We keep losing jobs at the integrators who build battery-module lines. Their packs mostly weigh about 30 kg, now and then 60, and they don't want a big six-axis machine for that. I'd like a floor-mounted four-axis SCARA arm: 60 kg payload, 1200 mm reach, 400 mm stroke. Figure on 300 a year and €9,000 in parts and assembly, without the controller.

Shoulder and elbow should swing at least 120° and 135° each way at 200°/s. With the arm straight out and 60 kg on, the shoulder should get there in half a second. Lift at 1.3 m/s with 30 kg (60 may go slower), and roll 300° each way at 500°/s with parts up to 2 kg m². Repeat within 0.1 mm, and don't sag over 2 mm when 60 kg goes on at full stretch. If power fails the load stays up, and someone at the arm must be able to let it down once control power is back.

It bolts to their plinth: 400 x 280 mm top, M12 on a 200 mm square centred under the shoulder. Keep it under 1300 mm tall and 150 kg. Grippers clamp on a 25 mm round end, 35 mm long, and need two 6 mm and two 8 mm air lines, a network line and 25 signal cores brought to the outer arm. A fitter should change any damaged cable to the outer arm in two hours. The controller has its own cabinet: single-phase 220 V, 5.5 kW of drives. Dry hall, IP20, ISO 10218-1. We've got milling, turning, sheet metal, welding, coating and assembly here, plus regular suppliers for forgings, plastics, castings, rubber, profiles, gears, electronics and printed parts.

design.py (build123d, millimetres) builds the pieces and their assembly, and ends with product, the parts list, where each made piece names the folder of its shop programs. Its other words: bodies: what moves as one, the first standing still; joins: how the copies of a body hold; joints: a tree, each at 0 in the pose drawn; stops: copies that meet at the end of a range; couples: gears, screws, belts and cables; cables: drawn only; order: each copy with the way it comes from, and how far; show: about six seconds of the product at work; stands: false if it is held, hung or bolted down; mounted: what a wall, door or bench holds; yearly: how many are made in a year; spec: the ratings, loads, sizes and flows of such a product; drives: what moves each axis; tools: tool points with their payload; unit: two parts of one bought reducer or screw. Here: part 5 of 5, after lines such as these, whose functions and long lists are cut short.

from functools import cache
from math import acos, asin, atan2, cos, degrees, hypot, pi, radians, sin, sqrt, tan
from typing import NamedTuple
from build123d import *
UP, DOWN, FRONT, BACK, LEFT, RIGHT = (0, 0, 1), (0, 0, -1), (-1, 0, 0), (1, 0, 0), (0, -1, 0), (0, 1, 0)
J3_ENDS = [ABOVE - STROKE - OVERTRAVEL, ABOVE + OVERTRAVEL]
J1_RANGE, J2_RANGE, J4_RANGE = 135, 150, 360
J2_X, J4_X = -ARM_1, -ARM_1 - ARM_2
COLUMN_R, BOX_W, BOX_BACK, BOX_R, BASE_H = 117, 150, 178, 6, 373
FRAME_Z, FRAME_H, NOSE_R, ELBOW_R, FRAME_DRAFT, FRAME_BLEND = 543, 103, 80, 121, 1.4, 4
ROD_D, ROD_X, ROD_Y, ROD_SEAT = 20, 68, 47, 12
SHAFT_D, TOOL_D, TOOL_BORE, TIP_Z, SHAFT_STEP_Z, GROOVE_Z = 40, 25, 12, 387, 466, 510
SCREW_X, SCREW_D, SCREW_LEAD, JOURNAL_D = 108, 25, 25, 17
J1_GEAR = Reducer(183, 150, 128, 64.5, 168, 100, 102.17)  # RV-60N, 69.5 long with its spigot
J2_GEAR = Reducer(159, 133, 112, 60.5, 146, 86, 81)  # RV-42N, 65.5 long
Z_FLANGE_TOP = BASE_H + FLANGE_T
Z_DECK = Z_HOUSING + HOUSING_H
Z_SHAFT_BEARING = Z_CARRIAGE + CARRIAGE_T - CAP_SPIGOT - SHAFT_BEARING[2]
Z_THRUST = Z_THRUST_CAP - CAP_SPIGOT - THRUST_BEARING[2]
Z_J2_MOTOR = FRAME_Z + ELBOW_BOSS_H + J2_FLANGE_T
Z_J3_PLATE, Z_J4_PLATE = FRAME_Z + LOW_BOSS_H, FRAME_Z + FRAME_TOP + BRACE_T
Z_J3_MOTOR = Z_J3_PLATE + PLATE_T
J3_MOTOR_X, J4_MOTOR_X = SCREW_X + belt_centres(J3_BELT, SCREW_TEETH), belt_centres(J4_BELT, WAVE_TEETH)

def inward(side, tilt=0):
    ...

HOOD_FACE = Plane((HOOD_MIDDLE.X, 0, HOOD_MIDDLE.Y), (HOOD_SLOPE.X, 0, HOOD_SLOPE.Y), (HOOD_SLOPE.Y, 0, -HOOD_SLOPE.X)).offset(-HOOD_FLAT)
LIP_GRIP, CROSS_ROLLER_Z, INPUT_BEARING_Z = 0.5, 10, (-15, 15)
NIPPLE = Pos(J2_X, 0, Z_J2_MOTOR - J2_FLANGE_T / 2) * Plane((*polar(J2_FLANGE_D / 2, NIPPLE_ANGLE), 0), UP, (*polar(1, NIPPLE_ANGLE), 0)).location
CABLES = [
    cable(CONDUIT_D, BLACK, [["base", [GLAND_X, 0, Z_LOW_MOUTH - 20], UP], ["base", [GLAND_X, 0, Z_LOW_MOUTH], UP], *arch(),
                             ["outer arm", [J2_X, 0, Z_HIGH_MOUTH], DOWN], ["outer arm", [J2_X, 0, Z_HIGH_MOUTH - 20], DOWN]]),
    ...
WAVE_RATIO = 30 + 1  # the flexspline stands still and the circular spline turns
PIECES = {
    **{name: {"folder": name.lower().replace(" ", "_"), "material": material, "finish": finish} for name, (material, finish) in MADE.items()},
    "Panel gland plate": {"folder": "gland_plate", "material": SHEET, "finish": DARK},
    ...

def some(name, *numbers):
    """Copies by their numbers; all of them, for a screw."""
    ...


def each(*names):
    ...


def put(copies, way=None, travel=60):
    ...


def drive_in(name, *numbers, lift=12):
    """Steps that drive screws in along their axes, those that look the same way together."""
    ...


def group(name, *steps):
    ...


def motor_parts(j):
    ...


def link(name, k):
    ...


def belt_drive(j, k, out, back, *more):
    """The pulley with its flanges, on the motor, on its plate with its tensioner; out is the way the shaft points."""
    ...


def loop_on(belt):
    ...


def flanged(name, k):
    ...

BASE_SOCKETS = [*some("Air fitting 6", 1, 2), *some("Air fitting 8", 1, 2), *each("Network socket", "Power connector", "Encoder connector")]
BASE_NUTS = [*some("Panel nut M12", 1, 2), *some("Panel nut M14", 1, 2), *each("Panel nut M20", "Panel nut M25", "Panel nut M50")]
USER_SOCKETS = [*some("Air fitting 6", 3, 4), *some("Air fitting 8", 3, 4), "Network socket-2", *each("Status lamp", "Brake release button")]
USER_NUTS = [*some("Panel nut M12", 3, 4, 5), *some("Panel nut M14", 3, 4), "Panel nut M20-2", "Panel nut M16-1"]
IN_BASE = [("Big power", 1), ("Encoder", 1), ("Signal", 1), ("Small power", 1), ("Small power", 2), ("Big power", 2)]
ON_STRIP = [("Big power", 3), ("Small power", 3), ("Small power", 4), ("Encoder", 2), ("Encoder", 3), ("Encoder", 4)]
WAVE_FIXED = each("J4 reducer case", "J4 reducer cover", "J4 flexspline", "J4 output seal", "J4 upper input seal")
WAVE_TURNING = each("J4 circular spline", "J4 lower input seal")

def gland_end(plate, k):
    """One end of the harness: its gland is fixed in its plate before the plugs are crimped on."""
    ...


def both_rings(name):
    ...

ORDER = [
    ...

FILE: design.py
    put("@roll unit", UP, 770), *drive_in("J4 case screw"), put(each("Ball screw", "Ball nut"), UP, 600),
    put("Bearing spacer-1", DOWN, 70), {"put": ["Screw key-1"], "path": [[4, 0, 0], [0, 0, -40]]}, flanged("Screw pulley", 1), put("@Screw pulley", DOWN, 40), put("Screw lock nut-1", DOWN, 25),
    flanged("Wave pulley", 2), put("@Wave pulley", UP, 460), *drive_in("Wave pulley screw"),
    put("Brace plate-1", UP, 100), *drive_in("Brace screw"), *belt_drive("J4", 2, UP, DOWN), loop_on("J4 belt-1"), put("Belt hatch-1", DOWN, 10), *drive_in("Hatch screw"),
    group("carriage", put("Carriage-1"), put(both_rings("Shaft bearing"), UP, 30),
          put("Rail block-1", LEFT, 25), put("Rail block-2", RIGHT, 25), *drive_in("Block set screw"), *drive_in("Block screw"), put(some("Front bumper", 1, 2), DOWN, 15),
          put(some("Guide rod", 1, 2), DOWN, 20), *drive_in("Rod top screw")),
    put("@carriage", UP, 740), put("Shaft lock nut-1", UP, 20), put("Shaft bearing cap-1", UP, 20), *drive_in("Shaft cap screw"),
    {"put": some("Ball nut screw", 1, 2), "path": [[0, 0, -70], [60, 0, 0]]},
    *[{"put": some("Ball nut screw", k), "path": [[0, 0, -70], [0, y, 0], [110, 0, 0]]} for k, y in ((3, 8), (4, -8))],
    group("top plate", put("Top plate-1"), put(both_rings("Top bearing"), DOWN, 15), put("Stroke bumper-1", DOWN, 15)),
    put("@top plate", UP, 30), *drive_in("Top plate screw"),
    put("Nose plate-1", DOWN, 170), *drive_in("Nose plate screw"), put("Shaft collar-1", DOWN, 90), *drive_in("Collar set screw"),
    put(both_rings("Tie bearing"), DOWN, 70), put("Tie plate-1", DOWN, 70), *drive_in("Tie plate screw"), *drive_in("Rod set screw"),
    group("J2 drive", put("J2 motor flange-1"), put("Grease nipple-1", tuple(NIPPLE.z_axis.direction), 10), put("J2 O-ring-1", DOWN, 10), put("Motor O-ring-2", UP, 10), put(motor_parts("J2"), UP, 60), *drive_in("Big motor screw", 5, 6, 7, 8)),
    put("@J2 drive", UP, 150), *drive_in("J2 flange screw", lift=170), *drive_in("Input gear screw", 2), put("Grease plug-1", DOWN, 80),
    group("connectors", put("Connector strip-1"), *[put(link(*c), BACK, 30) for c in ON_STRIP]), put("@connectors", UP, 60), *drive_in("Connector strip screw", lift=50),
    group("user panel", put("Cable bracket-1"), put(["Cover nut-1", *some("Gland plate nut", 1, 2, 3, 4)], DOWN, 5), put(some("Board standoff", 1, 2, 3, 4), RIGHT, 15), put("Gyro board-1", LEFT, 10), *drive_in("Board screw"),
          put(USER_SOCKETS, UP, 20), put(USER_NUTS, DOWN, 15), put("User socket-2", DOWN, 15), put(some("Jack post", 3, 4), UP, 10)),
    put("@user panel", UP, 100), *drive_in("Cable bracket screw"), put("Earth lug-3", UP, 10), *drive_in("Earth screw", 2),
    *gland_end("Panel gland plate", 2), put("Rear cover-1", UP, 200), *drive_in("Rear cover screw"),
    put("Conduit bracket-1", BACK, 20), *drive_in("Bracket screw"), *gland_end("Gland plate", 1), put("Bracket cover-1", BACK, 30), *drive_in("Bracket cover screw"),
    put("Hood cover-1", tuple(HOOD_FACE.z_dir), 10), *drive_in("Hood cover screw"),
    group("plate with connectors", put("Connector plate-1"), *[put(link(*c), BACK, 30) for c in IN_BASE]),
    group("base panel", put("Connector panel-1"), put(["Earth stud-1", *some("Spacer stud", 1, 2, 3, 4)], BACK, 15), put(BASE_SOCKETS, BACK, 25), put(BASE_NUTS, FRONT, 20), put("User socket-1", FRONT, 15),
          put(some("Jack post", 1, 2), BACK, 10), put("Earth lug-1", FRONT, 15), put("Earth lug-4", FRONT, 15), put("Earth nut-1", FRONT, 15),
          put("Battery holder-1", FRONT, 10), *drive_in("Battery screw"), put("Encoder battery-1", FRONT, 20), put(some("Panel spacer", 1, 2, 3, 4), FRONT, 15),
          put("@plate with connectors", FRONT, 40), *drive_in("Connector plate screw", lift=30)),
    put("@base panel", BACK, 130), *drive_in("Panel screw"),
    group("tower back", put("Tower rear shell-1"), put("Seam strip-1", inward(1), 10), put("Seam strip-2", inward(-1), 10)),
    put("@tower back", UP, 530), *drive_in("Rear shell screw"),
    group("tower front", put("Tower front shell-1"), put("Tower lid-1", UP, 10)), put("@tower front", UP, 530), *drive_in("Front shell screw"), *drive_in("Lid screw"),
    put("End cap-1", BACK, 10), put("End cap-2", FRONT, 10), *drive_in("End cap screw"),
    put("Shoulder cover-1", UP, 10), put("Elbow cover-1", DOWN, 10), *drive_in("Joint cover screw"), put("Lifting eye-1", UP, 25),
]

BODIES = {
    "base": ["Base-1"],
    "J1 rotor": [*each("J1 motor rotor", "J1 input gear"), "Input gear screw-1"],
    "inner arm": [*each("Inner arm", "J1 reducer output", "J2 reducer output", "J1 output screw", "J2 output screw", "Shoulder cover", "Elbow cover", "Joint cover screw",
                        "End cap screw", "Lifting eye", "Long stop buffer", "Transport screw", "Vent plug", "Grease plug"), *some("Dowel", 3, 4), *some("End cap", 1, 2), *some("Output O-ring", 1, 2)],

    "outer arm": [*each("Outer arm frame", "J2 reducer case", "J2 case screw", "J2 motor flange", "J2 O-ring", "J2 flange screw", "J2 motor stator", "J2 encoder",
                        "Spindle housing", "Housing screw", "J4 case screw", "Thrust bearing outer ring", "Thrust cap", "Thrust cap screw", "Left tower wall", "Right tower wall",
                        "Wall screw", "Rail screw", "Top plate screw", "Top plate", "Top bearing outer ring", "Nose plate", "Nose plate screw", "J3 motor stator", "J3 brake", "J3 encoder",
                        "J4 motor stator", "J4 encoder", "Small motor screw", "Motor plate screw", "Tensioner screw", "Tension screw", "J3 belt", "J4 belt", "Cable bracket",
                        "Cable bracket screw", "Gyro board", "Board screw", "Rear cover", "Rear cover screw", "Tower rear shell", "Rear shell screw", "Tower front shell",
                        "Front shell screw", "Tower lid", "Lid screw", "Belt hatch", "Hatch screw", "Brace plate", "Brace screw", "Grease nipple", "Stroke bumper", "Lower stroke bumper",
                        "Stop buffer", "Connector strip", "Connector strip screw", "Panel gland plate"),
                  *[copy for name in ("Ball bush", "Profile rail", "Motor plate", "Belt tensioner", "Seam strip") for copy in some(name, 1, 2)],
                  "J2 case O-ring-1", "Motor O-ring-2", "Earth lug-3", "Earth screw-2", "Cover nut-1", "Dowel-5", "User socket-2", "Conduit gland-2", "Panel nut M36-2",
                  *some("Big motor screw", 5, 6, 7, 8), *some("Motor plate washer", *range(1, 9)), *some("Gland plate screw", 5, 6, 7, 8), *some("Gland plate nut", 1, 2, 3, 4),
                  *some("Board standoff", 1, 2, 3, 4), *some("Jack post", 3, 4), *USER_SOCKETS, *USER_NUTS, *WAVE_FIXED, *[copy for c in ON_STRIP for copy in link(*c)]],
    "J2 rotor": [*each("J2 motor rotor", "J2 input gear"), "Input gear screw-2"],
    "J3 rotor": ["J3 motor rotor-1", "Motor pulley-1", *some("Pulley flange", 1, 2), *some("Pulley set screw", 1, 2)],
    "ball screw": each("Ball screw", "Thrust bearing inner ring", "Top bearing inner ring", "Bearing spacer", "Screw key", "Screw pulley", "Lower pulley flange", "Screw lock nut"),
    "carriage": [*each("Carriage", "Ball nut", "Ball nut screw", "Shaft bearing outer ring", "Shaft bearing cap", "Shaft cap screw", "Rod top screw", "Tie plate",
                       "Tie bearing outer ring", "Tie plate screw", "Rod set screw", "Block screw", "Block set screw"), *[copy for name in ("Guide rod", "Rail block", "Front bumper") for copy in some(name, 1, 2)]],
    "shaft": each("Spline shaft", "Shaft bearing inner ring", "Shaft lock nut", "Shaft collar", "Collar set screw", "Tie bearing inner ring"),
    "spline nut": [*each("Spline nut", "Spline nut screw"), *WAVE_TURNING],
    "wave generator": [*each("J4 wave generator", "Wave pulley", "Wave pulley screw"), "Lower pulley flange-2"],
    "J4 rotor": ["J4 motor rotor-1", "Motor pulley-2", *some("Pulley flange", 3, 4), *some("Pulley set screw", 3, 4)],
}


def hinge(name, on, moves, x, z, reach=None):
    return {"name": name, "type": "hinge", "on": on, "moves": moves, "at": [x, 0, z], "axis": UP, **({"range": [-reach, reach]} if reach else {})}


product = {
    "name": "Heavy SCARA robot, 60 kg, 1200 mm",
    "yearly": 300,
    "pieces": PIECES,
    "bodies": BODIES,
    "joins": [
        # Dowels (m6) and the journals of the top and tie bearings (k5) are drawn at their nominal size, without their interference
        ["Dowel-1", "Base-1", "press"], ["Dowel-2", "Base-1", "press"], ["Dowel-3", "J1 reducer output-1", "press"], ["Dowel-4", "J2 reducer output-1", "press"],
        ["Dowel-5", "Outer arm frame-1", "press"], ["Lower pulley flange-1", "Screw pulley-1", "press"], ["Lower pulley flange-2", "Wave pulley-1", "press"],
        ["Duct grommet-1", "Base-1", "glue"], ["Encoder battery-1", "Battery holder-1", "snap"],
        *[[f"Pulley flange-{k}", f"Motor pulley-{(k + 1) // 2}", "press"] for k in (1, 2, 3, 4)],
        *[[standoff, "Cable bracket-1", "press"] for standoff in some("Board standoff", 1, 2, 3, 4)],
        *[[link(*c)[0], holder, "snap"] for holder, links in (("Connector strip-1", ON_STRIP), ("Connector plate-1", IN_BASE)) for c in links],
        *[[copy, sheet, "press"] for name, sheet in (("Gland plate nut", "Cable bracket-1"), ("Spacer stud", "Connector panel-1")) for copy in some(name, 1, 2, 3, 4)],
        ["Cover nut-1", "Cable bracket-1", "press"], ["Earth stud-1", "Connector panel-1", "press"],  # these and the standoffs clinch into the sheet
        ["Top bearing inner ring-1", "Ball screw-1", "press"], ["Tie bearing inner ring-1", "Spline shaft-1", "press"],
        ["Lower stroke bumper-1", "Thrust cap-1", "glue"], ["Stroke bumper-1", "Top plate-1", "glue"],
        ["Seam strip-1", "Tower rear shell-1", "weld"], ["Seam strip-2", "Tower rear shell-1", "weld"],  # spot welds, not seams
        ["Tower lid-1", "Tower front shell-1", "weld"],  # TIG, dressed flush
    ],
    "joints": [
        # Past its range, a stop buffer meets the J1 flange at 139 degrees and the inner arm at 155. It bears the drive's peak torque and an arm that is pushed or jogged;
        # it is not the limit that guards people or stops a run at speed: the controller's safety-rated soft axis limits are.
        hinge("J1", "base", "inner arm", 0, Z_FLANGE_TOP + 25, J1_RANGE),
        hinge("J2", "inner arm", "outer arm", J2_X, FRAME_Z - 25, J2_RANGE),
        # J3's range runs from bumper to bumper; the controller keeps the 400 mm stroke short of both.
        {"name": "J3", "type": "slide", "on": "outer arm", "moves": "carriage", "at": [J4_X + ROD_X, ROD_Y, Z_DECK - 30], "axis": UP, "range": J3_ENDS},
        hinge("J4", "carriage", "shaft", J4_X, Z_SHAFT_BEARING + 10, J4_RANGE),
        hinge("J1 rotor", "base", "J1 rotor", 0, BASE_H - 60),
        hinge("J2 rotor", "outer arm", "J2 rotor", J2_X, Z_J2_MOTOR + 60),
        hinge("ball screw", "outer arm", "ball screw", J4_X + SCREW_X, Z_THRUST + 12),
        hinge("J3 rotor", "outer arm", "J3 rotor", J4_X + J3_MOTOR_X, Z_J3_MOTOR + 38),
        hinge("spline nut", "outer arm", "spline nut", J4_X, Z_DECK + CROSS_ROLLER_Z),
        hinge("wave generator", "outer arm", "wave generator", J4_X, Z_DECK + INPUT_BEARING_Z[1]),
        hinge("J4 rotor", "outer arm", "J4 rotor", J4_X + J4_MOTOR_X, Z_J4_PLATE - 38),
    ],
    "stops": [{"joint": "J3", "at": J3_ENDS[1], "between": ["Carriage-1", "Stroke bumper-1"]}, {"joint": "J3", "at": J3_ENDS[0], "between": ["Ball nut-1", "Lower stroke bumper-1"]}],
    "couples": [
        {"follows": "J1 rotor", "drive": "J1", "ratio": J1_GEAR.ratio, "between": ["J1 input gear-1", "J1 reducer output-1"], "unit": True},
        {"follows": "J2 rotor", "drive": "J2", "ratio": -J2_GEAR.ratio, "between": ["J2 input gear-1", "J2 reducer output-1"], "unit": True},
        {"follows": "ball screw", "drive": "J3", "ratio": -360 / SCREW_LEAD, "between": ["Ball screw-1", "Ball nut-1"], "unit": True},
        {"follows": "J3 rotor", "drive": "ball screw", "between": ["Motor pulley-1", "Screw pulley-1"], "belt": "J3 belt-1"},
        {"follows": "spline nut", "drive": "J4", "ratio": 1, "between": ["Spline nut-1", "Spline shaft-1"], "unit": True},  # a sliding spline, not a gear
        {"follows": "wave generator", "drive": "spline nut", "ratio": WAVE_RATIO, "between": ["J4 wave generator-1", "J4 circular spline-1"], "unit": True},
        {"follows": "J4 rotor", "drive": "wave generator", "between": ["Motor pulley-2", "Wave pulley-1"], "belt": "J4 belt-1"},
    ],
    "drives": [
        # Motor torque times ratio, at 80% (85% on the screw), rounded down, or the reducer's rating where that is lower.
        # J3 holds the full load with 70% of its motor's rated torque. Its brake holds three times that load, and alone stops it from full speed in 90 mm.
        # At 60 kg the controller keeps J3 to 5 m/s2, so that J1's bearing stays under its 2000 N m of tilt.
        {"joint": "J1", "by": each("J1 motor stator", "J1 motor rotor"), "rated": 510, "peak": 1500, "speed": 236},
        {"joint": "J2", "by": each("J2 motor stator", "J2 motor rotor"), "rated": 410, "peak": 1020, "speed": 236},
        {"joint": "J3", "by": each("J3 motor stator", "J3 motor rotor"), "rated": 850, "peak": 2540, "speed": 1500, "brake": True},
        {"joint": "J4", "by": each("J4 motor stator", "J4 motor rotor"), "rated": 54, "peak": 100, "speed": 600},
    ],
    "tools": [{"on": "Spline shaft-1", "at": [J4_X, 0, TIP_Z], "payload_kg": 60}],
    "cables": CABLES,
    "order": ORDER,
    "show": [
        {"move": {"J1": -45, "J2": -60, "J4": 105}, "seconds": 1.2}, {"move": {"J3": -300}, "seconds": 0.6}, {"move": {"J3": 0}, "seconds": 0.6},
        {"move": {"J1": 70, "J2": 75, "J4": -235}, "seconds": 1.7}, {"move": {"J3": -360}, "seconds": 0.6}, {"move": {"J3": 0}, "seconds": 0.6},
        {"move": {"J1": 0, "J2": 0, "J4": 0}, "seconds": 1.3},
    ],
    "stands": False,
    "mounted": ["Base-1"],
    "spec": {
        "grams": 136000, "size": [1530, 244, 1159], "volts": 220, "watts": 5500, "ip": 20, "mates": [["Base-1", "holes 200"]],  # watts: the sum of the four drives' ratings
        "controller_limits": [{"joint": "J2", "at_most": 144, "with": "J1", "beyond": 80}],  # both the same way; this keeps the nose off the bracket
    },
}
